**Hand-over after visit: 3 lb combat robot**

The customer is a private builder who fights at club events. He wants a four-wheeled, radio-controlled robot with a ring spinning flat and low under its nose, to knock opponents' wheels and legs away. He needs two a year: the fighter and its spare. He has a small lathe, a mill and hand tools, and can send work out. Parts and outside work should stay under £700 a robot.

What he needs:

- Class limit 1,361 g, ready to fight.
- It travels in a case of 250 × 220 × 75 mm.
- His chargers and spare packs are 14.8 V lithium polymer. One charge must last a 3-minute match.
- The weapon must pass under a body riding 10 mm off the floor, and touch it at least 45 mm ahead of our front tyres.
- At least 250 J in the weapon, reached within 3 s.
- At least 2 m/s on the flat, and it must still drive when flipped.
- Arena floors are sheet panels, with seams standing up to 0.5 mm proud.
- It will be thrown half a metre high, and its weapon will be stopped dead by other robots. Wear and bent metal are acceptable, but it must finish the match.
- Between fights he has 20 minutes at a bench. Changing the weapon or one wheel should take 10 of them, without opening the electronics.

Event rules ask for a removable lock that keeps the weapon from spinning, a main power cut-off reached from outside, a visible power light, and drives that stop when the radio signal is lost.

He accepts that the weapon is of little use upside down. How it is built, and by whom, is up to us.

## Design

## What a hit and a fall amount to

Two load cases size the robot.

**Weapon stopped dead.** A ring with 250 J or more carries about 0.5 N m s of angular momentum. If it stops in 2 ms (my assumption) at 69 mm radius, the tooth sees 0.51 / (0.002 × 0.069) = 3.7 kN. I use 4 kN.

**Thrown half a metre.** I assume that tyres, frame and floor panels together give 10 mm, so the landing averages 500 / 10 = 50 g. At 1.32 kg that is 650 N, at worst on one wheel.

The mass limit decides most of the rest.

## Choices that set the layout

| Question | Chosen | Alternative | Why it loses |
|---|---|---|---|
| Holding the weapon shaft | Dead shaft through two plates | One plate | 4 kN at a 13 mm lever is 52 N m, all bending one thin plate |
| Turning the ring | Motor beside it, with a belt | Ring on the motor's shaft | 4 kN at only 5 mm on a 3.17 mm shaft gives over 6,000 MPa |
| Driving four wheels | One gearmotor a side, with belts | Four gearmotors | The left front one would lie where the weapon motor stands; two more motors and controllers to buy |
| Side rails | Printed nylon | Milled aluminium | Over 20 cm³ each, so at least 68 g more a pair, and far more machining for two robots |

The gearmotor and rail choices also serve the price.

## A ring that gets under 10 mm

The ring is 5 mm plate, lying from 3.5 to 8.5 mm above the floor. It sweeps 138 mm about an axis 15.7 mm ahead of the front axles, so it reaches 15.7 + 69 − 32 = 52.7 mm past the tyres.

The outline has a thin arc at 69 mm radius and a thick one at 58.6 mm, with the tooth at the 10.4 mm step between them. The rear window is shaped to balance the tooth. The rim is about 114 g at 59 mm; with spokes and hub the inertia is about 4.6 × 10⁻⁴ kg m². At 10,650 rpm that stores ½ × 4.6 × 10⁻⁴ × 1,115² ≈ 290 J.

With so little room under the ring, the nose needs a stop. A steel skid under the shaft stands 1 mm off the floor. If the nose dips about the front tyres, the skid lands at atan(1 / 30.7) = 1.9°, before the ring at atan(3.5 / 84.7) = 2.4°. Its ramp is 1 mm high, for the seams.

## Carrying 4 kN into the frame

The plates' mid-planes are 26 mm apart. A 4 kN hit puts 6 kN on the floor plate and 2 kN on the top plate. On the 10 × 2 mm bearing area in the floor plate, 6 kN gives 300 MPa. Aluminium 6061 of that thickness, with a tensile yield of about 275, would have hardly any reserve, so the floor plate is 2 mm alloy steel, and the top plate is cut from the same stock. Aluminium at 4 mm would carry it, but would bring the shaft's tip 2 mm nearer the ground when flipped.

The shaft sees 52,000 N mm on a 10 mm section, or 530 MPa, so it needs tempered 42CrMo4. That leaves out the notch at the collar, whose corners are drawn sharp: they need a radius, and the stress there is still to be worked out. An M6 nut clamps both plates and a spacer on its collar. The ring hangs on the journal below, so it comes off alone.

The hub turns on two 6900 bearings. The lower one sits in the ring's own bore, close to the plane of the blows. It still takes 4.6 kN against a static rating of 1.27 kN. At 3.6 times its rating it may not last the match, so this stays open: before release it must give way to a bearing rated for the load, with bore and hub to suit. A larger bearing costs mass and height.

## Spinning up without breaking the motor

A 28 mm outrunner of 1,100 rpm/V gives 0.0087 N m/A. At 26 A and a 1.41:1 reduction, the ring gets 0.32 N m. Full torque all the way would take 4.6 × 10⁻⁴ × 1,115 / 0.32 = 1.6 s; I expect 2 s.

The belt is toothed at the motor but runs on a smooth 40 mm hub. I estimate that it slips at 0.7 N m: twice the motor's peak, yet low enough to spare the motor in a hit. The motor slides 0.6 mm each way in slots to tension it.

## Wheels, belts and side pods

At a grip of 0.9, one side can use 6.5 N × 0.9 × 0.032 m = 0.19 N m. The 22 mm gearmotor's rated 0.14 N m through 25:34 teeth gives 0.19. Its 980 rpm becomes 720 at the wheels, or 2.4 m/s.

Two 164 mm belts a side run at fixed centres without tensioners, so axle and gearbox seats are machined in one set-up. Wheel hubs have no flanges; a wheel slides out of its belt once the guard is off. A bridge holds the outer end of the drive shaft.

The guards also carry the axles' outer ends. Unsupported, a 5 mm axle would see 650 N × 16.5 mm on a tapped section of 10.5 mm³, about 1,000 MPa.

Tyres of 64 mm stand 7 mm above the weapon shaft's tip and 4 mm above the rails' rear shields, so the robot drives when flipped.

## Pieces made for two robots

No tooling pays at this volume. Flat sheet, turned bar and printed nylon keep outside work to a few orders.

| Pieces | Material | Process and what it asks |
|---|---|---|
| Floor and top plates | 42CrMo4, 2 mm | Laser cut without bends; shaft holes reamed |
| Ring | Wear steel, 450 HB | Laser cut, bored and countersunk with carbide; 3 mm root radius |
| Shaft, skid, axles, lock pin | 42CrMo4 | Turned |
| Race spacer | 42CrMo4 | Laser cut, ground to match the hub's rib |
| Weapon hub, shaft spacer | 6061-T6 | Turned; hub tapped and notched |
| Rails, guards, walls, switch mount, wheel hubs, pulleys, bridges | PA12 | Powder printed, strong in all directions; bearing and axle seats machined |
| Lid | Polycarbonate, 1.5 mm | Routed |
| Tyres, battery pads | Foam | Routed; laser cut |
| Distribution board | FR4, heavy copper | Etched and populated outside |

Motors, controllers, receiver, battery, bearings, belts, standoffs and screws are bought.

## Power and leads

Twenty spin-ups take 0.2 Ah, holding speed 0.15 and driving 0.15: half of a 1,000 mAh pack. Peak draw is 28 A behind a 30 A fuse. The main switch hangs in the right rail, under a key hole in the top plate. Battery and weapon plugs lie on slack leads under the lid. The aerial's tip is also there, clear of the steel top plate. No lead crosses a moving joint.

The lock pin drops from above through both plates into the ring, with the tooth turned to the right, and holds it both ways to within 1 mm at the tooth. A pin in the ring alone would meet the floor plate's edge only after about a quarter turn either way, and a motor started by mistake could swing the tooth into a hand. The pin's bar stands 10 mm above the top plate, for a finger.

A weapon hit throws the pack to the left with 0.1 kg × 4,000 N / 1.32 kg ≈ 300 N, six times the landing's 50 N. A lithium pack that breaks loose can catch fire, so the left fin of its pocket doesn't stand free but runs on to the left rail, for about 2 g. Between floor screws 32 mm apart, the rail sees 300 × 32 / 4 = 2,400 N mm on a section 12 mm high and 8 mm thick, or 19 MPa; PA12 bears some 45.

## Building and mending it

1. Fix rear wall, bulkhead and electronics to the floor plate.
2. Add the rails with axles and gearmotors; solder the leads with the bay open.
3. Hang the drive belts, push the wheels in, then fit bridges and guards.
4. Fit shaft, spacer, and top plate with its motor; then belt, ring and skid.
5. Fit lock pin, battery and lid.

To change the ring with its hub, turn the main switch off, pull the pin, loosen four motor screws and remove the skid's screw. A wheel needs six guard screws out. Neither job opens the lid.

## Check against the brief

| Target | Verdict |
|---|---|
| 1,361 g | Estimated at 1,320 g; to be weighed |
| 250 × 220 × 75 mm | Met: 211 × 198 × 64 with the lock in; 222 long with the tooth ahead |
| Under 10 mm, 45 mm ahead | Met: 8.5 and 52.7 mm |
| 250 J within 3 s | 290 J and about 2 s calculated; to be tested |
| 2 m/s | Met by calculation: 2.4 |
| 14.8 V, 3-minute match | Voltage met; 0.5 of 1 Ah calculated, to be tested |
| Drives flipped | Met: 4 mm clearance, at the rails' shields |
| 0.5 mm seams | Met: skid 1 mm up, with a ramp; nose down on it, the ring's front edge is still 3.5 − 84.7 / 30.7 = 0.7 mm up |
| Finishes after hits and throws | Not shown: the lower weapon bearing must change and the other weak spots below be settled first; then to be tested |
| 10-minute changes | To be timed; the lid stays shut |
| Lock, cut-off, light, signal loss | Cut-off provided, and a lock that holds the ring both ways; failsafe to be tested. The lamp isn't in the model yet: it must go on the board's rear 4 mm, clear of the steel top plate, under a clear lid |
| £700 | Not costed, so parts and outside work are to be priced before release; served by tool-free processes, two gearmotors and bought standoffs |

Weak spots that are still open:

- The hardest hits can bend the tooth's neck. Whether the ring then still runs clear is to be worked out; if not, the neck must be wider.
- The lower weapon bearing is overloaded in a full hit, and must be replaced as said above.
- The weapon shaft's sharp corners at the collar need a radius, and the stress there must be worked out.
- The motor pulley hangs only 3.5 mm above the ring, so a bent ring may catch it. The ring's bend under 4 kN must be calculated, and the gap widened if it is more.

design.py (build123d, millimetres) builds the pieces and their assembly, and ends with product, the parts list, where each made piece names the folder of its shop programs. Its other words: bodies: what moves as one, the first standing still; joins: how the copies of a body hold; joints: a tree, each at 0 in the pose drawn; couples: gears, screws, belts and cables; rolls: how it runs on the floor; cables: drawn only; order: each copy with the way it comes from, and how far; show: about six seconds of the product at work; along: threaded on before the wire is fixed; yearly: how many are made in a year; spec: the ratings, loads, sizes and flows of such a product; drives: what moves each axis; tools: tool points with their payload. Part 1 of 2:

FILE: design.py
"""A four-wheeled 3 lb combat robot with an undercutting ring. The nose points to -x, the left side to -y."""

from functools import cache
from math import acos, atan2, cos, degrees, hypot, pi, radians, sin, sqrt, tan

from build123d import *


# Fasteners
M2_CLEAR, M2_5_CLEAR, M3_CLEAR = 2.4, 2.9, 3.4
CAP_BORE, CAP_DEPTH, SINK_D = 6, 3.5, 6.8
INSERT_D, INSERT_L, INSERT_HOLE = 4, 4, 5.5  # M3 heat-set inserts
HEX_AF = 5.5  # M3 hexagon standoffs
LEAD, GAP = 0.3, 0.2  # lead-in chamfers; room between printed and cut pieces
RUN_GAP, END_FLOAT = 0.5, 0.4  # beside printed pulleys and their belts; along wheel axles and drive shafts
NYLON_PRESS, HUB_PRESS, PIN_PRESS = 0.08, 0.01, 0.02  # interference of the press fits; the hub's bearings also take retaining compound
SLIP, TAP_RUN = 0.03, 2  # play of the machined slip fits; blind holes are drilled this far past their threads

# Wheels
WHEEL_D, TYRE_W, TYRE_Y, WHEELBASE = 64, 16, 75, 104.7  # on this wheelbase the drive belts' path is their pitch length, 164
AXLE_X, AXLE_Z = WHEELBASE / 2, WHEEL_D / 2
TYRE_SEAT_D, TYRE_STOP_D, TYRE_STOP_T, WHEEL_NECK_D, WHEEL_BORE, WHEEL_RECESS_D, WHEEL_NOSE_D = 24, 27, 1.2, 22, 13, 16.6, 19
WHEEL_BEARING = (5, 8.5, 16, 5)  # 625: bore, inner ring, outside, width
WHEEL_SEAT_D, TYRE_BORE = WHEEL_BEARING[2] - NYLON_PRESS, TYRE_SEAT_D + 0.1
AXLE_D, AXLE_COLLAR_D, AXLE_AF, AXLE_SHOULDER_D, AXLE_THREAD = 4.98, 10, 7, 6.6, 7.5
AXLE_Y0, AXLE_COLLAR_YS, AXLE_SHOULDER_Y, AXLE_Y1 = 59.3, (62.5, 66), 66.5, 95
AXLE_BOSS_D, AXLE_BOSS_Y, AXLE_HEAD_BORE, GUARD_BOSS_D = 15, 65.5, 7.4, 8

# Plates and lid
PLATE_T, FLOOR_Z, BAY_H = 2, 20, 24
ROOF_Z = FLOOR_Z + BAY_H
DECK_Z = ROOF_Z + PLATE_T
NOSE_R, CORNER_X, TOP_HALF, TONGUE_X, TAIL_X = 15, -63.5, 63.5, -17.5, 46
LID_T, LID_FRONT, LID_HALF, LID_GAP, LID_CORNER_R = 1.5, -20.5, 61.5, 0.3, 0.8
KEY_HOLE_D, SWITCH_AT = 8, (-36, 39)
VENT_W, VENT_PITCH, FLOOR_VENT_L, FLOOR_VENT_Y, WALL_VENT_L, WALL_VENT_Y = 3, 6, 26, 30, 16, 3

# Rails, lugs and guards
RAIL_IN, RAIL_T, RAIL_FRONT = 53, 8, -63
RAIL_OUT = RAIL_IN + RAIL_T
SHIELD_R, SHIELD_FACE_R, SHIELD_T, SHIELD_BEVEL, SHIELD_X, SHIELD_Y = 28, 21.5, 9, 8, 43, 57.5
LUG_X, LUG_DZ, LUG_MID_Z, LUG_AF, LUG_T = 16, 14, 33.5, 9.5, 11
LUG_R = LUG_AF / sqrt(3)
LUG_NOTCH = LUG_AF + 2 * GAP
STEP_X = -LUG_X - LUG_NOTCH / 2
STANDOFF_L = 30
GUARD_Y, GUARD_R, GUARD_T, GUARD_BEVEL = 99, 26.2, 4.5, 3.3
BAR_HALF, BAR_T, GUARD_LUG_T, LUG_FOOT, LUG_BLENDS, LUG_EDGE = 12.5, 6.5, 10, 9, (5, 8), 0.6
CHANNEL_R = 12.7  # room for the belts and the wheel pulleys

# Screws in the decks
SIDE_Y, POST_Y, WALL_SCREW_X = RAIL_IN + RAIL_T / 2, 49, 39.5
RAIL_TOP_XS, RAIL_LID_XS = (-59, -28.5), (0, 32)
STANDOFF_SPOTS = [(-63.5, -50), (-67, 38), (-33.5, 0)]  # the right one leaves room for the lock pin
POST_SPOTS = [(-36, -POST_Y), (-23.5, -POST_Y)]
MOUNT_SPOTS = [(-43.5, POST_Y), (-36, POST_Y)]
WALL_SPOTS = [(WALL_SCREW_X, y) for y in (-30.5, 0, 30.5)]
FOOT_SPOT = (-57.5, 40)
TOP_SPOTS = [(x, s * SIDE_Y) for s in (-1, 1) for x in RAIL_TOP_XS] + STANDOFF_SPOTS + POST_SPOTS + MOUNT_SPOTS
LID_SPOTS = [(x, s * SIDE_Y) for s in (-1, 1) for x in RAIL_LID_XS] + WALL_SPOTS
FLOOR_SPOTS = [(x, s * SIDE_Y) for s in (-1, 1) for x in RAIL_TOP_XS + RAIL_LID_XS] + WALL_SPOTS + POST_SPOTS + [FOOT_SPOT] + STANDOFF_SPOTS

# Belts: pitch, pitch line over the pulley, back, tooth radius, groove radius, groove centre under the rim; the teeth are plain arcs
GT2 = (2, 0.25, 0.63, 0.55, 0.65, 0.2)  # 2 mm GT
HTD3 = (3, 0.38, 1.2, 0.87, 1, 0.25)  # HTD 3M

# Drive
DRIVE_Z = 34.5
DRIVE_TEETH, WHEEL_TEETH, DRIVE_BELT_TEETH, DRIVE_BELT_W = 25, 34, 82, 3
FLANGE_T, DRIVE_FLANGE_D = 0.8, 18
PULLEY_Y, TRACK_W = RAIL_OUT + RUN_GAP, DRIVE_BELT_W + RUN_GAP
TRACK_YS = (PULLEY_Y + FLANGE_T, PULLEY_Y + 2 * FLANGE_T + TRACK_W)
PULLEY_W = 3 * FLANGE_T + 2 * TRACK_W
DRIVE_SPAN, DRIVE_SLOPE = hypot(AXLE_X, DRIVE_Z - AXLE_Z), degrees(atan2(DRIVE_Z - AXLE_Z, AXLE_X))
BELT_WAYS = (180 + DRIVE_SLOPE, -DRIVE_SLOPE)
GEARBOX_D, GEARBOX_L, CAN_D, GEARMOTOR_L, PILOT_D, PILOT_L = 22, 18, 21, 36, 10, 2
GEARBOX_PCD, GEARBOX_THREAD, GEARBOX_WEB, PILOT_SEAT_D = 18, 5, 4.5, PILOT_D + 0.05
OUTPUT_D, OUTPUT_FLAT, PULLEY_HUB_D, PULLEY_NOSE_D = 4, 3.5, 8.5, 6.5
END_BEARING, END_FLANGE_D, END_FLANGE_T = (4, 6.9, 13, 5), 15, 1  # F624, its flange
END_BEARING_Y = PULLEY_Y + PULLEY_W + RUN_GAP
END_SEAT_D = END_BEARING[2] - NYLON_PRESS
BRIDGE_D, BRIDGE_LEG_X, BRIDGE_LEG_D, BRIDGE_EAR_Y = 18, 14, 7.5, 73.8

# Weapon
WEAPON_X = -68
DISC_Z, DISC_T = 3.5, 5
DISC_TOP = DISC_Z + DISC_T
SWEEP_R, THIN_W, RING_R, THICK_W = 69, 6, 58.6, 8.2
TOOTH_ANGLE, ROOT_ANGLE = 187, 181
ROOT_R, DISC_FILLET = 3, 2.5  # the tooth's root and the windows' corners are well rounded: the root bears 340 MPa at full speed
BALANCE_ANGLES, BALANCE_RS = (288, 64), (44.5, 55.6)  # the rear window, from spoke to spoke, is shaped to balance the tooth
SPOKES, SPOKE_W, SPOKE_R, SPOKE_BEND, WEB_R = 3, 5.5, 50, (-24, 18.3), 19.5
LOCK_R, LOCK_ANGLE, LOCK_HOLE_D, LOCK_BOSS_R = 47.4, 175, 5, 4.6
PARK_TURN = -90.5  # the locked disc is turned this far, which brings its lock hole under those of the plates
DISC_PCD, DISC_SCREWS, DISC_SCREW_ANGLE, DISC_CLEAR = 31, 6, 155, 3.6
HUB_R, HUB_Z1, HUB_WELL_D, HUB_WELL_DEPTH = 20, 17.2, 5, 2.5
SKIRT_R, SKIRT_TOP, SKIRT_BORE, NOTCH_W, NOTCH_ANGLE = 21.1, 12.6, 39.6, 15.5, 129
MOTOR_TEETH, WEAPON_BELT_TEETH, WEAPON_BELT_W, WEAPON_BELT_Z = 32, 65, 4, 13
HUB_BEARING = (10, 13.8, 22, 6)  # 6900, 1.27 kN static
RACE_SPACER_D, RACE_SPACER_T = 13.5, 1.2  # the spacer between the inner rings is as thick as the rib between the outer ones
HUB_RIB_D, HUB_LIP_D, HUB_LIP_RELIEF = 19.6, 14.2, 0.2  # the rib's lip keeps the spacer in line while the disc goes on
HUB_SEAT_D, HUB_PILOT_D = HUB_BEARING[2] - HUB_PRESS, HUB_BEARING[2] + SLIP
HUB_BEARING_ZS = (HUB_Z1 - 2 * HUB_BEARING[3] - RACE_SPACER_T, HUB_Z1 - HUB_BEARING[3])
SHAFT_D, SHAFT_BORE, SHAFT_LEAD, SHAFT_Z0, SHAFT_STEP_Z = HUB_BEARING[0], 10.1, 0.5, HUB_BEARING_ZS[0] + 0.3, ROOF_Z - 0.5
JOURNAL_D, SHANK_D, SHAFT_TAP_L = SHAFT_D - 0.01, SHAFT_D - SLIP, 8.5
STUD_D, STUD_TOP, STUD_THREAD_L, STUD_KEY, STUD_KEY_L = 6, 57, 11.7, 3, 2.5
STUD_SEAT_D = STUD_D + SLIP
SKID_Z, SKID_D, SKID_T, SKID_RAMP, M4_CLEAR, M4_SINK_D = 1, 33, 1.8, (1.5, 1), 4.5, 9  # in a dip of the nose it lands at 1.9 degrees, before the disc at 2.4
COLUMN_D = 16
MOTOR_SPAN, MOTOR_ANGLE, MOTOR_TRAVEL = 39.2, -62.5, 0.6  # the motor slides this far each way, which tensions its belt
MOTOR_D, MOTOR_L, MOTOR_BASE_L, MOTOR_SHAFT_D, MOTOR_HOLE_D, CAN_CHAMFER = 28, 28, 5, 3.17, 34, 3
MOTOR_PCD, MOTOR_SCREW_ANGLE, MOTOR_EYE_D, MOTOR_THREAD = 16, 51, 7.5, 4
CAN_PCD, CAN_SCREWS, MOTOR_FLANGE_D, MOTOR_PULLEY_WEB, MOTOR_TOOTH_TIP = 14, 3, 31.6, 2.4, 0.3
CAN_Z = ROOF_Z - MOTOR_L

# Lock pin
PIN_D, PIN_COLLAR_D, PIN_COLLAR_L, PIN_L, PIN_CHAMFER = 4.7, 5.6, 40, 51.5, 0.5
PIN_PLATE_HOLE_D = 6  # in both plates; collar and O-ring pass through
TOMMY_D, TOMMY_L, TOMMY_H, TOMMY_ANGLE = 2, 26, 49, 49
RING_BORE, RING_CORD, PIN_GROOVE_W, PIN_GROOVE_Z, PIN_NOSE_L = 2.5, 1.5, 1.85, -6.2, 7.2  # an O-ring snaps out under the disc and takes about 10 N to pull back

# Inner walls
WALL_T, BOSS_D, TIE_X, END_POST_W = 4, 7.6, 41, 8
FIN_H, SCREEN_T, SCREEN_H = 12, 1.2, 21
BULKHEAD_X, BULKHEAD_T, MOTOR_ROOM_R, TRAY_T, PHASE_NOTCH = -53, 2.4, 17, 1.2, (11, 5.5)
MOUNT_BOX, MOUNT_H, SWITCH_W, SWITCH_H, SWITCH_TAB_SPAN = (-47.5, -27.5, 31), 9, 12.7, 6.5, 7
DOVETAIL_X, DOVETAIL_W, DOVETAIL_DEPTH, DOVETAIL_FLARE = -39, 6, 2.5, 0.6  # the switch mount slides into the right rail

# Electrics: places and sizes
BATTERY_AT, BATTERY, BATTERY_EDGE, BATTERY_PLAY = (24.1, 4), (20, 90, 24), 2, (0.1, 1)
PAD_T, PAD_SQUEEZE, END_PAD_H = 1.5, 0.5, 10
RIBBON_Y, RIBBON_W, RIBBON_T, RIBBON_TAB = 11, 10, 0.2, 18
BOARD_AT, BOARD, BOARD_Z, BOARD_HOLES, BOARD_BOSS_D, BOARD_CORNER_R = (-32.5, 36), (38, 31, 1.6), 25.5, (31, 24), 5.5, 2
WEAPON_ESC_AT, WEAPON_ESC = (-19.7, -28.5), (17, 32, 7)
DRIVE_ESC_Y, DRIVE_ESC, DRIVE_PLUG_X = 7.5, (21, 14, 5), -3
RECEIVER_AT, RECEIVER, SERVO_PLUG, SERVO_PITCH = (-45, 3), (13, 26, 6), (7.6, 2.4, 14), 3.2
# Plugs on slack leads lie in the well between the gearmotors, just under the lid, and lift out to be parted
XT30_AT, XT30, XT30_PITCH = (6, -2.7, 43.2), (8, 10.2, 5.2), 5  # AMASS XT30
MR30_AT, MR30, MR30_PITCH = (-10.8, -2, 42.8), (7, 11.5, 5), 3.5  # AMASS MR30
PLUG_NOSE_L, PLUG_WALL, PLUG_KEY, PLUG_GRIP = 5, 0.7, 1.3, 0.04
BALANCE_AT, BALANCE_PLUG = (24, -48.5, 33), (13, 7.5, 5.5)  # JST XH
# The board's wire pads, plus first: battery, weapon controller, left and right drive controller, receiver
BOARD_PADS = {"J1": ((15, 1.5), (15, -5.7)), "J2": ((2.5, -12), (9.7, -12)), "J3": ((-7, -12), (-2.4, -12)), "J4": ((-7, -7.5), (-2.4, -7.5)), "J5": ((-15, -6.5), (-11.4, -6.5))}

BASE, CEILING = (Align.CENTER, Align.CENTER, Align.MIN), (Align.CENTER, Align.CENTER, Align.MAX)


def polar(r, angle, centre=(0, 0)):
    return centre[0] + r * cos(radians(angle)), centre[1] + r * sin(radians(angle))


def rim_r(teeth, belt):
    """Outside radius of a toothed pulley."""
    return teeth * belt[0] / (2 * pi) - belt[1]


WEAPON_AT = (WEAPON_X, 0)
MOTOR_AT = polar(MOTOR_SPAN, MOTOR_ANGLE, WEAPON_AT)
MOTOR_HOLES = [polar(MOTOR_PCD / 2, MOTOR_SCREW_ANGLE + 90 * k) for k in range(4)]
MOTOR_SPOTS = [(MOTOR_AT[0] + x, MOTOR_AT[1] + y) for x, y in MOTOR_HOLES]
CAN_HOLES = [polar(CAN_PCD / 2, 360 * k / CAN_SCREWS) for k in range(CAN_SCREWS)]
DISC_HOLES = [polar(DISC_PCD / 2, DISC_SCREW_ANGLE + 360 * k / DISC_SCREWS) for k in range(DISC_SCREWS)]
GEARBOX_HOLES = [polar(GEARBOX_PCD / 2, 45 + 90 * k) for k in range(4)]
LUG_SPOTS = [(s * LUG_X, LUG_MID_Z - AXLE_Z + t * LUG_DZ) for t in (1, -1) for s in (-1, 1)]
BOARD_SPOTS = [(BOARD_AT[0] + s * BOARD_HOLES[0] / 2, BOARD_AT[1] + t * BOARD_HOLES[1] / 2) for s in (-1, 1) for t in (-1, 1)]
LOCK_HOLE = polar(LOCK_R, LOCK_ANGLE)
LOCK_AT = polar(LOCK_R, LOCK_ANGLE + PARK_TURN, WEAPON_AT)
HUB_BELT_R = HUB_R + HTD3[3] + HTD3[5]  # the belt rides on the tips of its teeth
POCKET_XS, POCKET_YS = ([BATTERY_AT[k] + s * (BATTERY[k] / 2 + BATTERY_PLAY[k] + PAD_T) for s in (-1, 1)] for k in (0, 1))
SERVO_YS = [(k - 3) * SERVO_PITCH for k in range(4)]


# Sketches that several pieces share

def half_section(*points):
    """The section of a round piece, as (radius, z)."""
    with BuildSketch(Plane.XZ) as section:
        with BuildLine():
            Polyline(*points, close=True)
        make_face()
    return section.sketch


def toothed(teeth, belt, z, phase=0, tip=0):
    """The section of a toothed pulley at height z, with a groove at the angle phase; tip rounds the teeth."""
    with BuildSketch(Plane.XY.offset(z)) as section:
        Circle(rim_r(teeth, belt))
        with PolarLocations(rim_r(teeth, belt) - belt[5], teeth, phase):
            Circle(belt[4], mode=Mode.SUBTRACT)
        if tip:
            fillet(section.vertices().filter_by(lambda v: abs(hypot(v.X, v.Y) - rim_r(teeth, belt)) < 0.01), tip)
    return section.sketch


def plate_outline(half, tail):
    """The pointed outline of both plates: flanks tangent to a round nose about the weapon shaft."""
    reach = hypot(CORNER_X - WEAPON_X, TOP_HALF)
    angle = degrees(atan2(TOP_HALF, CORNER_X - WEAPON_X) + acos(NOSE_R / reach))
    x, y = polar(NOSE_R, angle, WEAPON_AT)
    corner = x + (CORNER_X - x) * (half - y) / (TOP_HALF - y)
    with BuildSketch() as outline:
        with BuildLine():
            Polyline((x, -y), (corner, -half), (tail, -half), (tail, half), (corner, half), (x, y))
            ThreePointArc((x, y), (WEAPON_X - NOSE_R, 0), (x, -y))
        make_face()
        fillet(outline.vertices().filter_by(lambda v: abs(v.X - corner) < 0.01), 2)
    return outline.sketch


def notches(xs, gap=GAP, radius=0.5):
    """Room for the rails' lugs and shields in both edges of a plate."""
    with BuildSketch() as cuts:
        with Locations([(x, s * (RAIL_IN - gap + 10)) for x in xs for s in (-1, 1)]):
            RectangleRounded(LUG_AF + 2 * gap, 20, radius)
    return cuts.sketch


def dovetail(plane, gap=0):
    """The dovetail between switch mount and rail; the plane's origin lies on the rail's face, and its y points into the rail."""
    back, tip = -2 * GAP, DOVETAIL_DEPTH - gap
    root, wide = (DOVETAIL_W / 2 - gap + DOVETAIL_FLARE * y for y in (back, tip))
    with BuildSketch(plane) as section:
        Polygon((-root, back), (root, back), (wide, tip), (-wide, tip), align=None)
    return section.sketch


def lug_outline(z, inset, bar, blend):
    """A guard's lug at depth z, about its screw, with the blends that run out into the bar's edge."""
    r, foot = (LUG_AF - 2 * inset) / sqrt(3), bar - LUG_DZ - GAP
    shoulder = polar(r, 30)
    with BuildSketch(Plane.XY.offset(z)) as outline:
        with BuildLine() as flank:
            Line((0, r), shoulder)
            RadiusArc(shoulder, (LUG_FOOT, foot), -blend)
            Polyline((LUG_FOOT, foot), (LUG_FOOT, -LUG_FOOT), (0, -LUG_FOOT))
            mirror(flank.line, Plane.YZ)
        make_face()
    return outline.sketch


# Frame

def make_top_plate():
    with BuildPart() as plate:
        with BuildSketch():
            add(plate_outline(TOP_HALF, TONGUE_X))
            add(notches([-LUG_X]), mode=Mode.SUBTRACT)
        extrude(amount=PLATE_T)
        with Locations(WEAPON_AT):
            Hole(STUD_SEAT_D / 2)
        with Locations(MOTOR_AT):
            Hole(MOTOR_EYE_D / 2)
        # slots under the motor screws' heads
        with BuildSketch():
            with Locations(MOTOR_SPOTS):
                SlotCenterToCenter(2 * MOTOR_TRAVEL, M3_CLEAR, rotation=MOTOR_ANGLE)
        extrude(amount=PLATE_T, mode=Mode.SUBTRACT)
        with Locations(SWITCH_AT):
            Hole(KEY_HOLE_D / 2)
        with Locations(LOCK_AT):
            Hole(PIN_PLATE_HOLE_D / 2)
        with Locations(TOP_SPOTS):
            Hole(M3_CLEAR / 2)
    return plate.part


def make_floor_plate():
    with BuildPart() as plate:
        with BuildSketch():
            add(plate_outline(RAIL_OUT, TAIL_X))
            add(notches([-LUG_X, LUG_X, SHIELD_X + LUG_AF / 2]), mode=Mode.SUBTRACT)
        extrude(amount=PLATE_T)
        with Locations(WEAPON_AT):
            Hole(SHAFT_D / 2)
        with Locations(MOTOR_AT):
            Hole(MOTOR_HOLE_D / 2)
        with Locations(LOCK_AT):
            Hole(PIN_PLATE_HOLE_D / 2)
        with Locations(FLOOR_SPOTS):
            Hole(M3_CLEAR / 2)
        # vents under the gearmotors
        with BuildSketch():
            with GridLocations(VENT_PITCH, 2 * FLOOR_VENT_Y, 3, 2):
                SlotOverall(FLOOR_VENT_L, VENT_W, rotation=90)
        extrude(amount=PLATE_T, mode=Mode.SUBTRACT)
    return plate.part


def make_lid():
    with BuildPart() as lid:
        with BuildSketch():
            with Locations((LID_FRONT, 0)):
                RectangleRounded(SHIELD_X - GAP - LID_FRONT, 2 * LID_HALF, 1, align=(Align.MIN, Align.CENTER))
            add(notches([-LUG_X - 1, -LUG_X, LUG_X], LID_GAP, LID_CORNER_R), mode=Mode.SUBTRACT)
        extrude(amount=LID_T)
        with Locations(LID_SPOTS):
            Hole(M3_CLEAR / 2)
    return lid.part


# A rail's insert holes: x along it, height over the axles, depth from its inner face, and the way they open
RAIL_INSERTS = (
    [((x, ROOF_Z - AXLE_Z, RAIL_T / 2), (0, 1, 0)) for x in RAIL_TOP_XS]
    + [((x, DECK_Z - AXLE_Z, RAIL_T / 2), (0, 1, 0)) for x in RAIL_LID_XS]
    + [((x, FLOOR_Z - AXLE_Z, RAIL_T / 2), (0, -1, 0)) for x in RAIL_TOP_XS + RAIL_LID_XS]
    + [((s * BRIDGE_LEG_X, DRIVE_Z - AXLE_Z, RAIL_T), (0, 0, 1)) for s in (-1, 1)]
)


@cache
def make_left_rail():
    """The origin lies on the inner face, midway between the axles; z points outward."""
    low, step, high, drive = FLOOR_Z - AXLE_Z, ROOF_Z - AXLE_Z, DECK_Z - AXLE_Z, DRIVE_Z - AXLE_Z
    shield = SHIELD_Y - RAIL_IN
    with BuildPart() as rail:
        with Locations((AXLE_X, 0, shield)):
            Cone(SHIELD_FACE_R, SHIELD_R, SHIELD_BEVEL, align=BASE)
        with Locations((AXLE_X, 0, shield + SHIELD_BEVEL)):
            Cylinder(SHIELD_R, SHIELD_T - SHIELD_BEVEL, align=BASE)
        split(bisect_by=Plane.YZ.offset(SHIELD_X))
        with BuildSketch():
            Polygon((RAIL_FRONT, low), (TAIL_X, low), (TAIL_X, high), (STEP_X + GAP, high), (STEP_X + GAP, step), (RAIL_FRONT, step), align=None)
        extrude(amount=RAIL_T)
        with BuildSketch():
            with Locations(LUG_SPOTS):
                RegularPolygon(LUG_R, 6, rotation=30)
        extrude(amount=LUG_T)
        # belt channel, and sockets that keep the standoffs from turning
        with BuildSketch(Plane.XY.offset(RAIL_T)):
            with Locations((AXLE_X, 0)):
                Circle(CHANNEL_R)
                Rectangle(AXLE_X - SHIELD_X, 2 * CHANNEL_R, align=(Align.MAX, Align.CENTER))
            with Locations((0, LUG_MID_Z - AXLE_Z)):
                Rectangle(WHEELBASE, 2 * LUG_DZ - HEX_AF)
            with Locations(LUG_SPOTS):
                RegularPolygon((HEX_AF + GAP) / 2, 6, major_radius=False)
        extrude(amount=SHIELD_T, mode=Mode.SUBTRACT)
        with Locations([Plane((x, y, 0), z_dir=(0, 0, -1)) for x, y in LUG_SPOTS]):
            CounterBoreHole(M3_CLEAR / 2, CAP_BORE / 2, CAP_DEPTH)
        # axle seats: a boss that reaches into the wheel's hub, a socket for the collar's flats, and a reamed hole for the spigot
        with Locations([(s * AXLE_X, 0, RAIL_T) for s in (-1, 1)]):
            Cylinder(AXLE_BOSS_D / 2, AXLE_BOSS_Y - RAIL_OUT, align=BASE)
        with BuildSketch(Plane.XY.offset(AXLE_COLLAR_YS[0] - RAIL_IN)):
            with GridLocations(WHEELBASE, 0, 2, 1):
                Circle(AXLE_COLLAR_D / 2 + LEAD)
            Rectangle(2 * WHEELBASE, AXLE_AF + GAP, mode=Mode.INTERSECT)
        extrude(amount=RAIL_T, mode=Mode.SUBTRACT)
        with Locations([Plane((s * AXLE_X, 0, 0), z_dir=(0, 0, -1)) for s in (-1, 1)]):
            CounterBoreHole(WHEEL_BEARING[0] / 2, AXLE_HEAD_BORE / 2, AXLE_Y0 - RAIL_IN)
        # gearmotor seat
        with Locations((0, drive, RAIL_T)):
            Hole(PILOT_SEAT_D / 2)
            with Locations(GEARBOX_HOLES):
                CounterBoreHole(M2_CLEAR / 2, 2.15, RAIL_T - GEARBOX_WEB)
        with Locations((TIE_X, 0, RAIL_T)):
            CounterSinkHole(M3_CLEAR / 2, SINK_D / 2, counter_sink_angle=90)
        with Locations([Plane(at, z_dir=way) for at, way in RAIL_INSERTS]):
            Cylinder(INSERT_D / 2, INSERT_HOLE, align=CEILING, mode=Mode.SUBTRACT)
    return rail.part


def make_right_rail():
    with BuildPart() as rail:
        add(make_left_rail())
        mirror(about=Plane.YZ, mode=Mode.REPLACE)
        extrude(dovetail(Plane((-DOVETAIL_X, ROOF_Z - AXLE_Z, 0), x_dir=(-1, 0, 0), z_dir=(0, 1, 0))), -MOUNT_H, mode=Mode.SUBTRACT)
    return rail.part


def make_guard():
    """The origin lies on the outer face, midway between the axles; z points outward."""
    mid, face = LUG_MID_Z - AXLE_Z, BAR_HALF - GUARD_BEVEL
    back, front = lug_outline(-GUARD_BEVEL, 0, BAR_HALF, LUG_BLENDS[0]), lug_outline(0, LUG_EDGE, face, LUG_BLENDS[1])
    with BuildPart() as lug:
        loft([back, front], ruled=True)
        extrude(back, BAR_T - GUARD_BEVEL, dir=(0, 0, -1))
    with BuildPart() as guard:
        with Locations([(s * AXLE_X, 0, -GUARD_BEVEL) for s in (-1, 1)]):
            Cone(GUARD_R, GUARD_R - GUARD_BEVEL, GUARD_BEVEL, align=BASE)
            Cylinder(GUARD_R, GUARD_T - GUARD_BEVEL, align=CEILING)
        for thickness, length in ((GUARD_T, AXLE_X), (BAR_T, LUG_X)):
            with BuildSketch(Plane.YZ):
                with Locations((mid, 0)):
                    Polygon((-BAR_HALF, -thickness), (BAR_HALF, -thickness), (BAR_HALF, -GUARD_BEVEL), (face, 0), (-face, 0), (-BAR_HALF, -GUARD_BEVEL), align=None)
            extrude(amount=length, both=True)
        with Locations([Pos(x, y) * Rot(0, 0, 180 * (y < 0)) for x, y in LUG_SPOTS]):
            add(lug.part)
        with BuildSketch(Plane.XY.offset(-BAR_T)):
            with Locations(LUG_SPOTS):
                RegularPolygon(LUG_R, 6, rotation=30)
        extrude(amount=BAR_T - GUARD_LUG_T)
        # bosses that take the axles' ends and keep the wheels on
        with Locations([(s * AXLE_X, 0, -GUARD_T) for s in (-1, 1)]):
            Cone(GUARD_BOSS_D / 2, GUARD_BOSS_D / 2 + 1.5, GUARD_Y - GUARD_T - TYRE_Y - TYRE_W - END_FLOAT, align=CEILING)
        with Locations([(s * AXLE_X, 0, AXLE_Y1 - GUARD_Y) for s in (-1, 1)]):
            Cylinder((WHEEL_BEARING[0] + GAP) / 2, GUARD_LUG_T, align=CEILING, mode=Mode.SUBTRACT)
        with Locations([(s * AXLE_X, 0, 0) for s in (-1, 1)]):
            CounterSinkHole(M3_CLEAR / 2, SINK_D / 2, counter_sink_angle=90)
        with BuildSketch(Plane.XY.offset(RAIL_OUT + STANDOFF_L - GUARD_Y)):
            with Locations(LUG_SPOTS):
                RegularPolygon((HEX_AF + GAP) / 2, 6, major_radius=False)
        extrude(amount=-GUARD_LUG_T, mode=Mode.SUBTRACT)
        with Locations(LUG_SPOTS):
            CounterBoreHole(M3_CLEAR / 2, CAP_BORE / 2, CAP_DEPTH)
    return guard.part


WALL_INSERTS = (
    [((x, y, DECK_Z - FLOOR_Z), (0, 0, 1)) for x, y in WALL_SPOTS]
    + [((x, y, 0), (0, 0, -1)) for x, y in WALL_SPOTS]
    + [((TIE_X, s * RAIL_IN, AXLE_Z - FLOOR_Z), (0, s, 0)) for s in (-1, 1)]
)


def make_rear_wall():
    """Closes the bay. Its flat face, two fins and a screen make the battery's pocket, and both fins bear on the rails; between the screws it is hollow."""
    (screen, front), (left, right) = POCKET_XS, POCKET_YS
    posts = [-RAIL_IN + END_POST_W - BOSS_D / 2, *[y for _, y in WALL_SPOTS], RAIL_IN - END_POST_W + BOSS_D / 2]
    with BuildPart() as wall:
        with BuildSketch():
            with Locations((TAIL_X, 0)):
                Rectangle(TAIL_X - front, 2 * RAIL_IN, align=(Align.MAX, Align.CENTER))
            for a, b in zip(posts, posts[1:]):
                with Locations((front + SCREEN_T, (a + b) / 2)):
                    RectangleRounded(TAIL_X - WALL_T - front - SCREEN_T, b - a - BOSS_D, 1.5, align=(Align.MIN, Align.CENTER), mode=Mode.SUBTRACT)
        extrude(amount=DECK_Z - FLOOR_Z)
        for y0, y1 in ((-RAIL_IN, left), (right, RAIL_IN)):
            with Locations((screen, y0, 0)):
                Box(front - screen, y1 - y0, FIN_H, align=Align.MIN)
        with Locations((screen - SCREEN_T, -RAIL_IN, 0)):
            Box(SCREEN_T, 2 * RAIL_IN, SCREEN_H, align=Align.MIN)
        # the screen rises between the pack and its plug
        with Locations((screen, XT30_AT[1], 0)):
            Box(SCREEN_T, 2 * XT30[0], BAY_H + 1, align=(Align.MAX, Align.CENTER, Align.MIN))
        with Locations([Plane(at, z_dir=way) for at, way in WALL_INSERTS]):
            Cylinder(INSERT_D / 2, INSERT_HOLE, align=CEILING, mode=Mode.SUBTRACT)
    return wall.part


BULKHEAD_INSERTS = [((x, y, BAY_H), (0, 0, 1)) for x, y in POST_SPOTS] + [((x, y, 0), (0, 0, -1)) for x, y in POST_SPOTS + [FOOT_SPOT]]


def make_bulkhead():
    """Screens the electrics from the open nose and the spinning can, vents the bay, and carries the board."""
    side, front = RAIL_IN - GAP, BULKHEAD_X - BULKHEAD_T
    with BuildPart() as bulkhead:
        with BuildSketch():
            with Locations(MOTOR_AT):
                Circle(MOTOR_ROOM_R + BULKHEAD_T)
            with Locations((front, -POST_Y)):
                Rectangle(50, 50, align=Align.MIN, mode=Mode.INTERSECT)
            with Locations((front, MOTOR_AT[1])):
                Rectangle(BULKHEAD_T, FOOT_SPOT[1] - MOTOR_AT[1], align=Align.MIN)
            # its end steps forward, so that a key reaches the front axle's screw
            with Locations(FOOT_SPOT):
                Rectangle(BULKHEAD_T, side - FOOT_SPOT[1], align=(Align.MAX, Align.MIN))
            with Locations(MOTOR_AT):
                Circle(MOTOR_ROOM_R, mode=Mode.SUBTRACT)
            with Locations(((POST_SPOTS[0][0] + POST_SPOTS[1][0]) / 2, -POST_Y)):
                SlotCenterToCenter(POST_SPOTS[1][0] - POST_SPOTS[0][0], BOSS_D)
            with Locations(FOOT_SPOT):
                Circle(BOSS_D / 2)
        extrude(amount=BAY_H)
        with Locations((BULKHEAD_X, BOARD_AT[1], 0)):
            Box(BOARD_AT[0] + BOARD[0] / 2 - BULKHEAD_X, BOARD[1], TRAY_T, align=(Align.MIN, Align.CENTER, Align.MIN))
        with Locations(BOARD_SPOTS):
            Cylinder(BOARD_BOSS_D / 2, BOARD_Z - FLOOR_Z, align=BASE)
            Hole(1.7 / 2)
        with Locations((MOTOR_AT[0] + MOTOR_ROOM_R, MOTOR_AT[1], BAY_H)):
            Box(8, *PHASE_NOTCH, align=CEILING, mode=Mode.SUBTRACT)
        with BuildSketch(Plane.YZ.offset(front)):
            with Locations((WALL_VENT_Y, BAY_H / 2)), GridLocations(VENT_PITCH, 0, 5, 1):
                SlotOverall(WALL_VENT_L, VENT_W, rotation=90)
        extrude(amount=BULKHEAD_T, mode=Mode.SUBTRACT)
        with Locations([Plane(at, z_dir=way) for at, way in BULKHEAD_INSERTS]):
            Cylinder(INSERT_D / 2, INSERT_HOLE, align=CEILING, mode=Mode.SUBTRACT)
    return bulkhead.part


def make_switch_mount():
    """Hangs in the right rail, so that the switch is wired with the bay open and stays when the top plate comes off; the origin lies on its top face, at the switch's screw."""
    (x0, x1, y0), (x, y) = MOUNT_BOX, SWITCH_AT
    with BuildPart() as mount:
        with BuildSketch():
            with Locations((x0 - x, y0 - y)):
                RectangleRounded(x1 - x0, RAIL_IN - GAP - y0, 2, align=Align.MIN)
        extrude(amount=-MOUNT_H)
        extrude(dovetail(Plane.XY.shift_origin((DOVETAIL_X - x, RAIL_IN - y, 0)), GAP), -MOUNT_H)
        with BuildSketch():
            Rectangle(SWITCH_W + GAP, SWITCH_W + GAP)
            Rectangle(SWITCH_W, SWITCH_TAB_SPAN + 3.5, align=(Align.MIN, Align.CENTER))
        extrude(amount=-SWITCH_H, mode=Mode.SUBTRACT)
        with Locations([(u - x, v - y) for u, v in MOUNT_SPOTS]):
            Cylinder(INSERT_D / 2, INSERT_HOLE, align=CEILING, mode=Mode.SUBTRACT)
    return mount.part


def foam_pad(length):
    with BuildPart() as pad:
        with BuildSketch():
            RectangleRounded(BATTERY[0], length, 1)
        extrude(amount=PAD_T)
    return pad.part


def make_battery_pad():
    return foam_pad(BATTERY[1])


def make_end_pad():
    return foam_pad(END_PAD_H)


def make_board():
    with BuildPart() as board:
        with BuildSketch():
            RectangleRounded(BOARD[0], BOARD[1], BOARD_CORNER_R)
        extrude(amount=BOARD[2])
        with GridLocations(*BOARD_HOLES, 2, 2):
            Hole(2.7 / 2)
        with Locations(BOARD_PADS["J1"] + BOARD_PADS["J2"]):
            Hole(3 / 2)
    return board.part


# Drive

def make_tyre():
    with BuildPart() as tyre:
        Cylinder(WHEEL_D / 2, TYRE_W, align=BASE)
        Hole(TYRE_BORE / 2)
    return tyre.part


WHEEL_HUB_L = TYRE_Y + TYRE_W - PULLEY_Y
WHEEL_SEAT_ZS = (AXLE_SHOULDER_Y + WHEEL_BEARING[3] - PULLEY_Y, WHEEL_HUB_L - WHEEL_BEARING[3])


def make_wheel_hub():
    """Its teeth span both belt tracks and end in a cone, without flanges, so that it slides into its belt; the drive pulley guides the belts."""
    stop, seat, recess, (inner, outer) = TYRE_Y - PULLEY_Y, WHEEL_SEAT_D / 2, WHEEL_RECESS_D / 2, WHEEL_SEAT_ZS
    mouth, rim = inner - WHEEL_BEARING[3], rim_r(WHEEL_TEETH, GT2) + GAP
    with BuildPart() as hub:
        extrude(toothed(WHEEL_TEETH, GT2, 0), PULLEY_W)
        revolve(half_section((WHEEL_NOSE_D / 2, 0), (rim, 0), (rim, 1)), mode=Mode.SUBTRACT)
        revolve(half_section((0, PULLEY_W), (WHEEL_NECK_D / 2, PULLEY_W), (WHEEL_NECK_D / 2, stop - TYRE_STOP_T), (TYRE_STOP_D / 2, stop - TYRE_STOP_T),
                             (TYRE_STOP_D / 2, stop), (TYRE_SEAT_D / 2, stop), (TYRE_SEAT_D / 2, WHEEL_HUB_L - 1), (TYRE_SEAT_D / 2 - 1, WHEEL_HUB_L), (0, WHEEL_HUB_L)))
        revolve(half_section((0, 0), (recess, 0), (recess, mouth + seat - recess), (seat, mouth), (seat, inner), (WHEEL_BORE / 2, inner), (WHEEL_BORE / 2, outer), (seat, outer),
                             (seat, WHEEL_HUB_L - LEAD), (seat + LEAD, WHEEL_HUB_L), (0, WHEEL_HUB_L)), mode=Mode.SUBTRACT)
    return hub.part


def drill_point(d):
    return d / 2 / tan(radians(59))


def tapped(d, core, length, end=0, way=1):
    """The section of a blind tapped hole on the axis."""
    points = [(0, 0), (d / 2, 0), (d / 2, length), (core / 2, length), (core / 2, length + TAP_RUN), (0, length + TAP_RUN + drill_point(core))]
    return half_section(*[(r, end + way * z) for r, z in points])


AXLE_L, AXLE_SHOULDER_Z, AXLE_COLLAR_ZS = AXLE_Y1 - AXLE_Y0, AXLE_SHOULDER_Y - AXLE_Y0, [y - AXLE_Y0 for y in AXLE_COLLAR_YS]


def make_axle():
    """The spigot passes through the rail, so that the inner screw's flange seats on steel; the collar's flats keep it from turning."""
    collar, shoulder, r, (low, high) = AXLE_COLLAR_D / 2, AXLE_SHOULDER_D / 2, AXLE_D / 2, AXLE_COLLAR_ZS
    with BuildPart() as axle:
        revolve(half_section((0, 0), (r - LEAD, 0), (r, LEAD), (r, low), (collar - LEAD, low), (collar, low + LEAD), (collar, high), (shoulder, high),
                             (shoulder, AXLE_SHOULDER_Z), (r, AXLE_SHOULDER_Z), (r, AXLE_L - LEAD), (r - LEAD, AXLE_L), (0, AXLE_L)))
        Box(2 * AXLE_COLLAR_D, AXLE_AF, AXLE_L, align=BASE, mode=Mode.INTERSECT)
        for end, way in ((0, 1), (AXLE_L, -1)):
            revolve(tapped(3, 2.5, AXLE_THREAD, end, way), mode=Mode.SUBTRACT)
    return axle.part


def make_drive_pulley():
    """Its bore fits the flat of the gearmotor's 4 mm shaft; it lies between the gearbox and the end bearing."""
    with BuildPart() as pulley:
        Cylinder(PULLEY_HUB_D / 2, PULLEY_Y - RAIL_IN - PILOT_L - END_FLOAT, align=CEILING)
        Cylinder(PULLEY_NOSE_D / 2, END_BEARING_Y - PULLEY_Y, align=BASE)
        with Locations([(0, 0, k * (FLANGE_T + TRACK_W)) for k in range(3)]):
            Cylinder(DRIVE_FLANGE_D / 2, FLANGE_T, align=BASE)
        for y, way in zip(TRACK_YS, BELT_WAYS):
            extrude(toothed(DRIVE_TEETH, GT2, y - PULLEY_Y, way + 180), TRACK_W)
        chamfer(pulley.edges().sort_by(Axis.Z)[0], LEAD)
        with BuildSketch():
            Circle((OUTPUT_D + 0.1) / 2)
            with Locations((0, OUTPUT_FLAT - OUTPUT_D / 2 + 0.05)):
                Rectangle(OUTPUT_D, 1, align=(Align.CENTER, Align.MIN), mode=Mode.SUBTRACT)
        extrude(amount=2 * PULLEY_W, both=True, mode=Mode.SUBTRACT)
    return pulley.part


def make_bearing_bridge():
    """Stands on the rail, with its legs inside the belts' loops, and carries the end of the drive shaft; the bearing's flange is caught between it and the pulley."""
    under, ear = END_BEARING_Y - RAIL_OUT, BRIDGE_EAR_Y - RAIL_OUT
    stop, top, r, recess = under + END_FLANGE_T, under + END_BEARING[3], END_SEAT_D / 2, END_FLANGE_D / 2 + GAP
    with BuildPart() as bridge:
        with BuildSketch(Plane.XY.offset(under)):
            SlotCenterToCenter(2 * BRIDGE_LEG_X, BRIDGE_LEG_D)
        extrude(amount=ear - under)
        with Locations((0, 0, under)):
            Cylinder(BRIDGE_D / 2, top - under, align=BASE)
        with Locations([(s * BRIDGE_LEG_X, 0) for s in (-1, 1)]):
            Cylinder(BRIDGE_LEG_D / 2, under, align=BASE)
            Hole(M3_CLEAR / 2)
        revolve(half_section((0, under), (recess, under), (recess, stop), (r + LEAD, stop), (r, stop + LEAD), (r, top), (0, top)), mode=Mode.SUBTRACT)
    return bridge.part


# Weapon

def make_disc():
    """A thin outer arc and a thick inner one, with the hooked tooth at the step between them. The lower bearing sits in its bore and takes the blows."""
    thin, thick, (bend_x, bend_y) = SWEEP_R - THIN_W, RING_R - THICK_W, SPOKE_BEND
    tip, root, (start, end) = polar(SWEEP_R, TOOTH_ANGLE), polar(RING_R, ROOT_ANGLE), BALANCE_ANGLES
    with BuildSketch() as blank:
        with BuildLine():
            ThreePointArc(root, polar(RING_R, 225), (0, -RING_R))
            ThreePointArc((0, -RING_R), ((SWEEP_R + RING_R) / 2, (SWEEP_R - RING_R) / 2), (0, SWEEP_R))
            ThreePointArc((0, SWEEP_R), polar(SWEEP_R, 135), tip)
            Line(tip, root)
        make_face()
        fillet(blank.vertices().sort_by_distance((*root, 0))[0], ROOT_R)
    with BuildSketch() as spoke:
        with Locations((bend_x, bend_y - SPOKE_R)):
            Circle(SPOKE_R)
            Circle(SPOKE_R - SPOKE_W, mode=Mode.SUBTRACT)
        with Locations((bend_x, bend_y + 1)):
            Rectangle(SPOKE_R, SPOKE_R / 2 + 3, align=Align.MAX, mode=Mode.INTERSECT)
        with Locations(SPOKE_BEND):
            Rectangle(-bend_x, SPOKE_W, align=(Align.MIN, Align.MAX))
    with BuildSketch() as windows:
        with BuildLine():
            ThreePointArc(polar(thick, LOCK_ANGLE), polar(thick, 225), polar(thick, start))
            Line(polar(thick, start), polar(BALANCE_RS[0], start))
            ThreePointArc(polar(BALANCE_RS[0], start), (BALANCE_RS[1], 0), polar(thin, end))
            ThreePointArc(polar(thin, end), polar(thin, 135), polar(thin, ROOT_ANGLE + 3))
            Line(polar(thin, ROOT_ANGLE + 3), polar(thick, LOCK_ANGLE))
        make_face()
        with PolarLocations(0, SPOKES):
            add(spoke.sketch, mode=Mode.SUBTRACT)
        Circle(WEB_R, mode=Mode.SUBTRACT)
        with Locations(LOCK_HOLE):
            Circle(LOCK_BOSS_R, mode=Mode.SUBTRACT)
    with BuildPart() as disc:
        extrude(blank.sketch, DISC_T, dir=(0, 0, 1))
        for window in windows.faces().sort_by(SortBy.AREA)[-SPOKES:]:
            rounded = window.outer_wire().offset_2d(-DISC_FILLET).offset_2d(DISC_FILLET)
            extrude(Face(rounded), DISC_T, dir=(0, 0, 1), mode=Mode.SUBTRACT)
        with Locations(Plane((0, 0, 0), z_dir=(0, 0, -1))):
            CounterSinkHole(HUB_SEAT_D / 2, HUB_SEAT_D / 2 + LEAD, counter_sink_angle=90)
        with Locations([Plane((x, y, 0), z_dir=(0, 0, -1)) for x, y in DISC_HOLES]):
            CounterSinkHole(DISC_CLEAR / 2, SINK_D / 2, counter_sink_angle=90)
        with Locations(LOCK_HOLE):
            Hole(LOCK_HOLE_D / 2)
    return disc.part


HUB_H, SKIRT_H, HUB_RIB_ZS = HUB_Z1 - DISC_Z, SKIRT_TOP - DISC_Z, (HUB_BEARING_ZS[1] - RACE_SPACER_T - DISC_Z, HUB_BEARING_ZS[1] - DISC_Z)


def make_weapon_hub():
    """A smooth pulley, on which the belt slips at a hit. It holds the upper bearing and is centred on the lower one; the spokes lie in its skirt's notches."""
    seat, pilot, rib, lip, (lower, upper) = HUB_SEAT_D / 2, HUB_PILOT_D / 2, HUB_RIB_D / 2, HUB_LIP_D / 2, HUB_RIB_ZS
    with BuildPart() as hub:
        revolve(half_section((SKIRT_BORE / 2, 0), (SKIRT_R, 0), (SKIRT_R, SKIRT_H), (HUB_R, SKIRT_H), (HUB_R, HUB_H - LEAD), (HUB_R - LEAD, HUB_H),
                             (seat + LEAD, HUB_H), (seat, HUB_H - LEAD), (seat, upper), (rib, upper), (rib, upper - HUB_LIP_RELIEF), (lip, upper - HUB_LIP_RELIEF),
                             (lip, lower + HUB_LIP_RELIEF), (rib, lower + HUB_LIP_RELIEF), (rib, lower), (pilot, lower), (pilot, DISC_T + LEAD), (pilot + LEAD, DISC_T),
                             (SKIRT_BORE / 2, DISC_T)))
        with BuildSketch():
            with PolarLocations(SKIRT_R, SPOKES, NOTCH_ANGLE):
                Rectangle(NOTCH_W, NOTCH_W)
        extrude(amount=DISC_T, mode=Mode.SUBTRACT)
        with Locations([(x, y, HUB_H) for x, y in DISC_HOLES]):
            CounterBoreHole(1.5, HUB_WELL_D / 2, HUB_WELL_DEPTH)
    return hub.part


def make_motor_pulley():
    """Screwed to the end of the motor's can and centred on its shaft; the origin lies on the can."""
    track, cup = WEAPON_BELT_W + 2 * GAP, MOTOR_D / 2 - CAN_CHAMFER + LEAD
    low = WEAPON_BELT_Z - GAP - CAN_Z
    with BuildPart() as pulley:
        extrude(toothed(MOTOR_TEETH, HTD3, low, tip=MOTOR_TOOTH_TIP), track)
        with Locations((0, 0, low - FLANGE_T), (0, 0, low + track)):
            Cylinder(MOTOR_FLANGE_D / 2, FLANGE_T, align=BASE)
        Cone(cup, cup + CAN_CHAMFER, CAN_CHAMFER, align=BASE, mode=Mode.SUBTRACT)
        Hole(3.3 / 2)
        with Locations([Plane((x, y, low - FLANGE_T), z_dir=(0, 0, -1)) for x, y in CAN_HOLES]):
            CounterBoreHole(M2_5_CLEAR / 2, 2.6, FLANGE_T - low - MOTOR_PULLEY_WEB)
    return pulley.part


SHAFT_L, SHAFT_COLLAR_ZS, SHAFT_STEP = STUD_TOP - SHAFT_Z0, (HUB_Z1 - SHAFT_Z0, FLOOR_Z - PLATE_T - SHAFT_Z0), SHAFT_STEP_Z - SHAFT_Z0
STUD_HOLE_L = STUD_KEY_L + 1


def make_weapon_shaft():
    """The dead shaft fills the holes of both plates. Its nut clamps plates and spacer on the collar; the disc goes on the journal below, and comes off alone."""
    journal, collar, shank, stud, (low, high) = JOURNAL_D / 2, RACE_SPACER_D / 2, SHANK_D / 2, STUD_D / 2, SHAFT_COLLAR_ZS
    with BuildPart() as shaft:
        revolve(half_section((0, 0), (journal - SHAFT_LEAD, 0), (journal, SHAFT_LEAD), (journal, low), (collar, low), (collar, high), (shank, high),
                             (shank, SHAFT_STEP - SHAFT_LEAD), (shank - SHAFT_LEAD, SHAFT_STEP), (stud, SHAFT_STEP), (stud, SHAFT_L - SHAFT_LEAD), (stud - SHAFT_LEAD, SHAFT_L),
                             (STUD_KEY / 2, SHAFT_L), (STUD_KEY / 2, SHAFT_L - STUD_HOLE_L), (0, SHAFT_L - STUD_HOLE_L - drill_point(STUD_KEY))))
        revolve(tapped(4, 3.3, SHAFT_TAP_L), mode=Mode.SUBTRACT)
        # a key holds it while the nut is run on
        with BuildSketch(Plane.XY.offset(SHAFT_L)):
            RegularPolygon(STUD_KEY / 2, 6, major_radius=False)
        extrude(amount=-STUD_KEY_L, mode=Mode.SUBTRACT)
    return shaft.part


SKID_H = HUB_BEARING_ZS[0] - SKID_Z


def make_skid():
    """Clamps the bearings' inner rings on the shaft, and keeps the disc off the floor; its ramp rides over seams."""
    r, boss = SKID_D / 2, RACE_SPACER_D / 2
    with BuildPart() as skid:
        revolve(half_section((M4_SINK_D / 2, 0), (r - SKID_RAMP[0], 0), (r, SKID_RAMP[1]), (r, SKID_T), (boss, SKID_T), (boss, SKID_H),
                             (M4_CLEAR / 2, SKID_H), (M4_CLEAR / 2, (M4_SINK_D - M4_CLEAR) / 2)))
    return skid.part


def make_shaft_spacer():
    with BuildPart() as spacer:
        Cylinder(COLUMN_D / 2, BAY_H, align=BASE)
        Hole(SHAFT_BORE / 2)
        chamfer(spacer.edges().filter_by(GeomType.CIRCLE), LEAD)
    return spacer.part

def make_race_spacer():
    """Bears on the inner rings of the 6900 bearings only."""
    with BuildPart() as spacer:
        Cylinder(RACE_SPACER_D / 2, RACE_SPACER_T, align=BASE)
        Hole((SHAFT_D + GAP) / 2)
    return spacer.part


def make_lock_pin():
    """Passes through both plates into the disc, and so holds it both ways. The origin lies under the collar, which rests on the disc."""
    r, collar = PIN_D / 2, PIN_COLLAR_D / 2
    with BuildPart() as pin:
        revolve(half_section((0, -PIN_NOSE_L), (r - PIN_CHAMFER, -PIN_NOSE_L), (r, PIN_CHAMFER - PIN_NOSE_L), (r, 0), (collar, 0), (collar, PIN_COLLAR_L),
                             (r, PIN_COLLAR_L + collar - r), (r, PIN_L - PIN_CHAMFER), (r - PIN_CHAMFER, PIN_L), (0, PIN_L)))
        revolve(half_section((RING_BORE / 2, PIN_GROOVE_Z), (collar, PIN_GROOVE_Z), (collar, PIN_GROOVE_Z + PIN_GROOVE_W), (RING_BORE / 2, PIN_GROOVE_Z + PIN_GROOVE_W)), mode=Mode.SUBTRACT)
        with Locations(Plane.YZ.shift_origin((0, 0, TOMMY_H))):
            Hole((TOMMY_D - PIN_PRESS) / 2)
    return pin.part


# Bought parts

def screw(d, length, head, key, socket):
    """A socket screw; head is its outline as (radius, z), from the shank to the top."""
    top = head[-1][1]
    with BuildPart() as part:
        revolve(half_section((0, -length), (0.38 * d, -length), (d / 2, 0.12 * d - length), *head, (0, top)))
        with BuildSketch(Plane.XY.offset(top)):
            RegularPolygon(key / 2, 6, major_radius=False)
        extrude(amount=-socket, mode=Mode.SUBTRACT)
    return part.part


def make_cap_screw(d, length):
    r, key = {2: (1.9, 1.5), 3: (2.75, 2.5)}[d]
    return screw(d, length, [(d / 2, 0), (r, 0), (r, 0.9 * d), (r - 0.08 * d, d)], key, 0.55 * d)


def make_countersunk_screw(d, length):
    key, socket = {3: (2, 1.1), 4: (2.5, 1.5)}[d]
    return screw(d, length, [(d / 2, -0.62 * d), (1.12 * d, 0)], key, socket)


AXLE_SCREW_L = 6


def make_flanged_screw():
    return screw(3, AXLE_SCREW_L, [(1.5, 0), (3.45, 0), (3.45, 0.6), (2.6, 0.6), (2.1, 1.25), (1.35, 1.65)], 2, 1.05)


def make_button_screw(d, length):
    r, height, key = {2.5: (2.35, 1.4, 1.5), 3: (2.85, 1.65, 2)}[d]
    with BuildPart() as part:
        with BuildSketch(Plane.XZ):
            with BuildLine():
                Polyline((0.45 * d, height), (0, height), (0, -length), (0.38 * d, -length), (d / 2, 0.12 * d - length), (d / 2, 0), (r, 0), (r, 0.15 * height))
                RadiusArc((r, 0.15 * height), (0.45 * d, height), -r)
            make_face()
        revolve()
        with BuildSketch(Plane.XY.offset(height)):
            RegularPolygon(key / 2, 6, major_radius=False)
        extrude(amount=-0.63 * height, mode=Mode.SUBTRACT)
    return part.part


def make_board_screw():
    with BuildPart() as part:
        revolve(half_section((0, -6.5), (0.2, -6.5), (1.1, -4.74), (1.1, 0), (2.1, 0), (2.1, 1.06), (1.4, 1.83), (0, 1.83)))
        with BuildSketch(Plane.XY.offset(1.83)):
            with PolarLocations(0, 2, angular_range=180):
                Rectangle(2.2, 0.5)
        extrude(amount=-1, mode=Mode.SUBTRACT)
    return part.part


def make_insert():
    with BuildPart() as insert:
        Cylinder(INSERT_D / 2, INSERT_L, align=CEILING)
        Hole(1.5)
    return insert.part


STANDOFF_THREAD = 8


def make_standoff(length):
    with BuildPart() as standoff:
        with BuildSketch():
            RegularPolygon(HEX_AF / 2, 6, major_radius=False)
        extrude(amount=length)
        with Locations((0, 0, 0), (0, 0, length)):
            Hole(1.5, STANDOFF_THREAD)
    return standoff.part


def make_lock_nut():
    with BuildPart() as nut:
        with BuildSketch():
            RegularPolygon(5, 6, major_radius=False)
        extrude(amount=7)
        revolve(half_section((3, 0), (5, 0), (5.8, 0.62), (5.8, 4.58), (5, 5.2), (4.7, 5.2), (4.7, 6.3), (4, 7), (3, 7)), mode=Mode.INTERSECT)
    return nut.part


def make_tommy_bar():
    with BuildPart() as bar:
        Cylinder(TOMMY_D / 2, TOMMY_L, align=BASE)
        chamfer(bar.edges().filter_by(GeomType.CIRCLE), 0.2)
    return bar.part


def make_lock_ring():
    with BuildPart() as ring:
        Torus((RING_BORE + RING_CORD) / 2, RING_CORD / 2)
    return ring.part


def make_inner_ring(bearing):
    bore, shoulder, _, width = bearing
    with BuildPart() as ring:
        Cylinder(shoulder / 2, width, align=BASE)
        Hole(bore / 2)
    return ring.part


def make_outer_ring(bearing):
    """With its balls and both seals."""
    _, shoulder, outside, width = bearing
    lip, land, r = shoulder / 2 + 0.25, outside / 2 - 1.2, outside / 2
    with BuildPart() as ring:
        revolve(half_section((lip, 0.25), (land, 0.25), (land, 0), (r - 0.2, 0), (r, 0.2), (r, width - 0.2), (r - 0.2, width), (land, width),
                             (land, width - 0.25), (lip, width - 0.25)))
        if bearing == END_BEARING:
            revolve(half_section((land, 0), (END_FLANGE_D / 2, 0), (END_FLANGE_D / 2, END_FLANGE_T), (land, END_FLANGE_T)))
    return ring.part


def make_belt(belt, teeth, r1, r2, span, width):
    """A toothed belt whose land lies on a circle r1 about the origin and on one r2 about x = span."""
    _, line, back, tooth, _, under = belt
    leave = acos((r1 - r2) / span)
    wrap, run = (pi - leave) * (r1 + line), span * sin(leave)
    half = wrap + run + leave * (r2 + line)

    def loop(grow):
        a, b = polar(r1 + grow, degrees(leave)), polar(r2 + grow, degrees(leave), (span, 0))
        with BuildSketch() as shape:
            with BuildLine():
                ThreePointArc(a, (-r1 - grow, 0), (a[0], -a[1]))
                Line((a[0], -a[1]), (b[0], -b[1]))
                ThreePointArc((b[0], -b[1]), (span + r2 + grow, 0), b)
                Line(b, a)
            make_face()
        return shape.sketch

    def along(s):
        if s < wrap:
            return polar(r1 - under, 180 - degrees(s / (r1 + line)))
        if s < wrap + run:
            return polar(s - wrap, degrees(leave) - 90, polar(r1 - under, degrees(leave)))
        return polar(r2 - under, degrees((half - s) / (r2 + line)), (span, 0))

    upper = [along(half - 2 * half * k / teeth) for k in range(teeth // 2 + 1)]
    with BuildPart() as part:
        with BuildSketch():
            add(loop(back))
            add(loop(0), mode=Mode.SUBTRACT)
            with Locations(upper + [(x, -y) for x, y in upper if y > 0.1]):
                Circle(tooth)
        extrude(amount=width)
    return part.part


def make_gearmotor():
    """Gearbox, and the fixed cover round its outrunner; the origin lies on the gearbox's face."""
    with BuildPart() as case:
        Cylinder(GEARBOX_D / 2, GEARBOX_L, align=CEILING)
        Cylinder(CAN_D / 2, GEARMOTOR_L, align=CEILING)
        Cylinder(PILOT_D / 2, PILOT_L, align=BASE)
        chamfer(case.edges().filter_by(GeomType.CIRCLE).sort_by(Axis.Z)[0], 0.8)
        Hole(OUTPUT_D / 2 + 0.02, 8.2)
        with Locations(GEARBOX_HOLES):
            Hole(1, GEARBOX_THREAD)
    return case.part


def make_gearmotor_shaft():
    """Ordered long enough to reach through the end bearing."""
    end = END_BEARING_Y + END_BEARING[3] - RAIL_IN
    with BuildPart() as shaft:
        revolve(half_section((0, -8), (OUTPUT_D / 2, -8), (OUTPUT_D / 2, end - LEAD), (OUTPUT_D / 2 - LEAD, end), (0, end)))
        with Locations((0, OUTPUT_FLAT - OUTPUT_D / 2, PILOT_L)):
            Box(OUTPUT_D, 1, end, align=(Align.CENTER, Align.MIN, Align.MIN), mode=Mode.SUBTRACT)
    return shaft.part


def make_weapon_stator():
    """Base, bearing tube and windings; the origin lies on the mounting face."""
    r = MOTOR_D / 2
    with BuildPart() as stator:
        revolve(half_section((0, 0), (r - 2.5, 0), (r, -2), (r, -MOTOR_BASE_L), (5, -MOTOR_BASE_L), (5, -7), (11, -7), (11, 5 - MOTOR_L), (0, 5 - MOTOR_L)))
        with Locations((0, 0, -7)):
            with PolarLocations(9.5, 12):
                Box(5, 1, MOTOR_L, align=CEILING, mode=Mode.SUBTRACT)
        Hole(MOTOR_SHAFT_D / 2 + 0.02)
        with Locations(MOTOR_HOLES):
            Hole(1.5, MOTOR_THREAD)
    return stator.part


def make_weapon_rotor():
    """Can, magnets, shaft and its collar; the origin lies on the can's end."""
    r, shaft, rim = MOTOR_D / 2, MOTOR_SHAFT_D / 2, MOTOR_L - MOTOR_BASE_L - 0.5
    with BuildPart() as rotor:
        revolve(half_section((0, -3.5), (shaft, -3.5), (shaft, 0), (r - CAN_CHAMFER, 0), (r, CAN_CHAMFER), (r, rim), (11.3, rim), (11.3, 4.5), (shaft, 4.5), (shaft, MOTOR_L + 0.1),
                             (2.9, MOTOR_L + 0.1), (2.9, MOTOR_L + 0.7), (shaft, MOTOR_L + 0.7), (shaft, MOTOR_L + 2), (0, MOTOR_L + 2)))
        with Locations(CAN_HOLES):
            Hole(1.25, 4.5)
    return rotor.part


def make_block(size, radius=1):
    """A sleeved pack or controller."""
    with BuildPart() as block:
        Box(*size, align=BASE)
        fillet(block.edges(), radius)
    return block.part


def make_ribbon():
    """A band round the pack, with a free tab to lift it by; the origin lies under the pack."""
    width, _, height = BATTERY
    with BuildPart() as ribbon:
        with BuildSketch(Plane.XZ):
            with Locations((0, height / 2)):
                RectangleRounded(width + 2 * RIBBON_T, height + 2 * RIBBON_T, BATTERY_EDGE + RIBBON_T)
            with Locations((0, height)):
                Rectangle(width / 2 + RIBBON_TAB, RIBBON_T, align=(Align.MAX, Align.MIN))
            with Locations((0, height / 2)):
                RectangleRounded(width, height, BATTERY_EDGE, mode=Mode.SUBTRACT)
        extrude(amount=RIBBON_W / 2, both=True)
    return ribbon.part
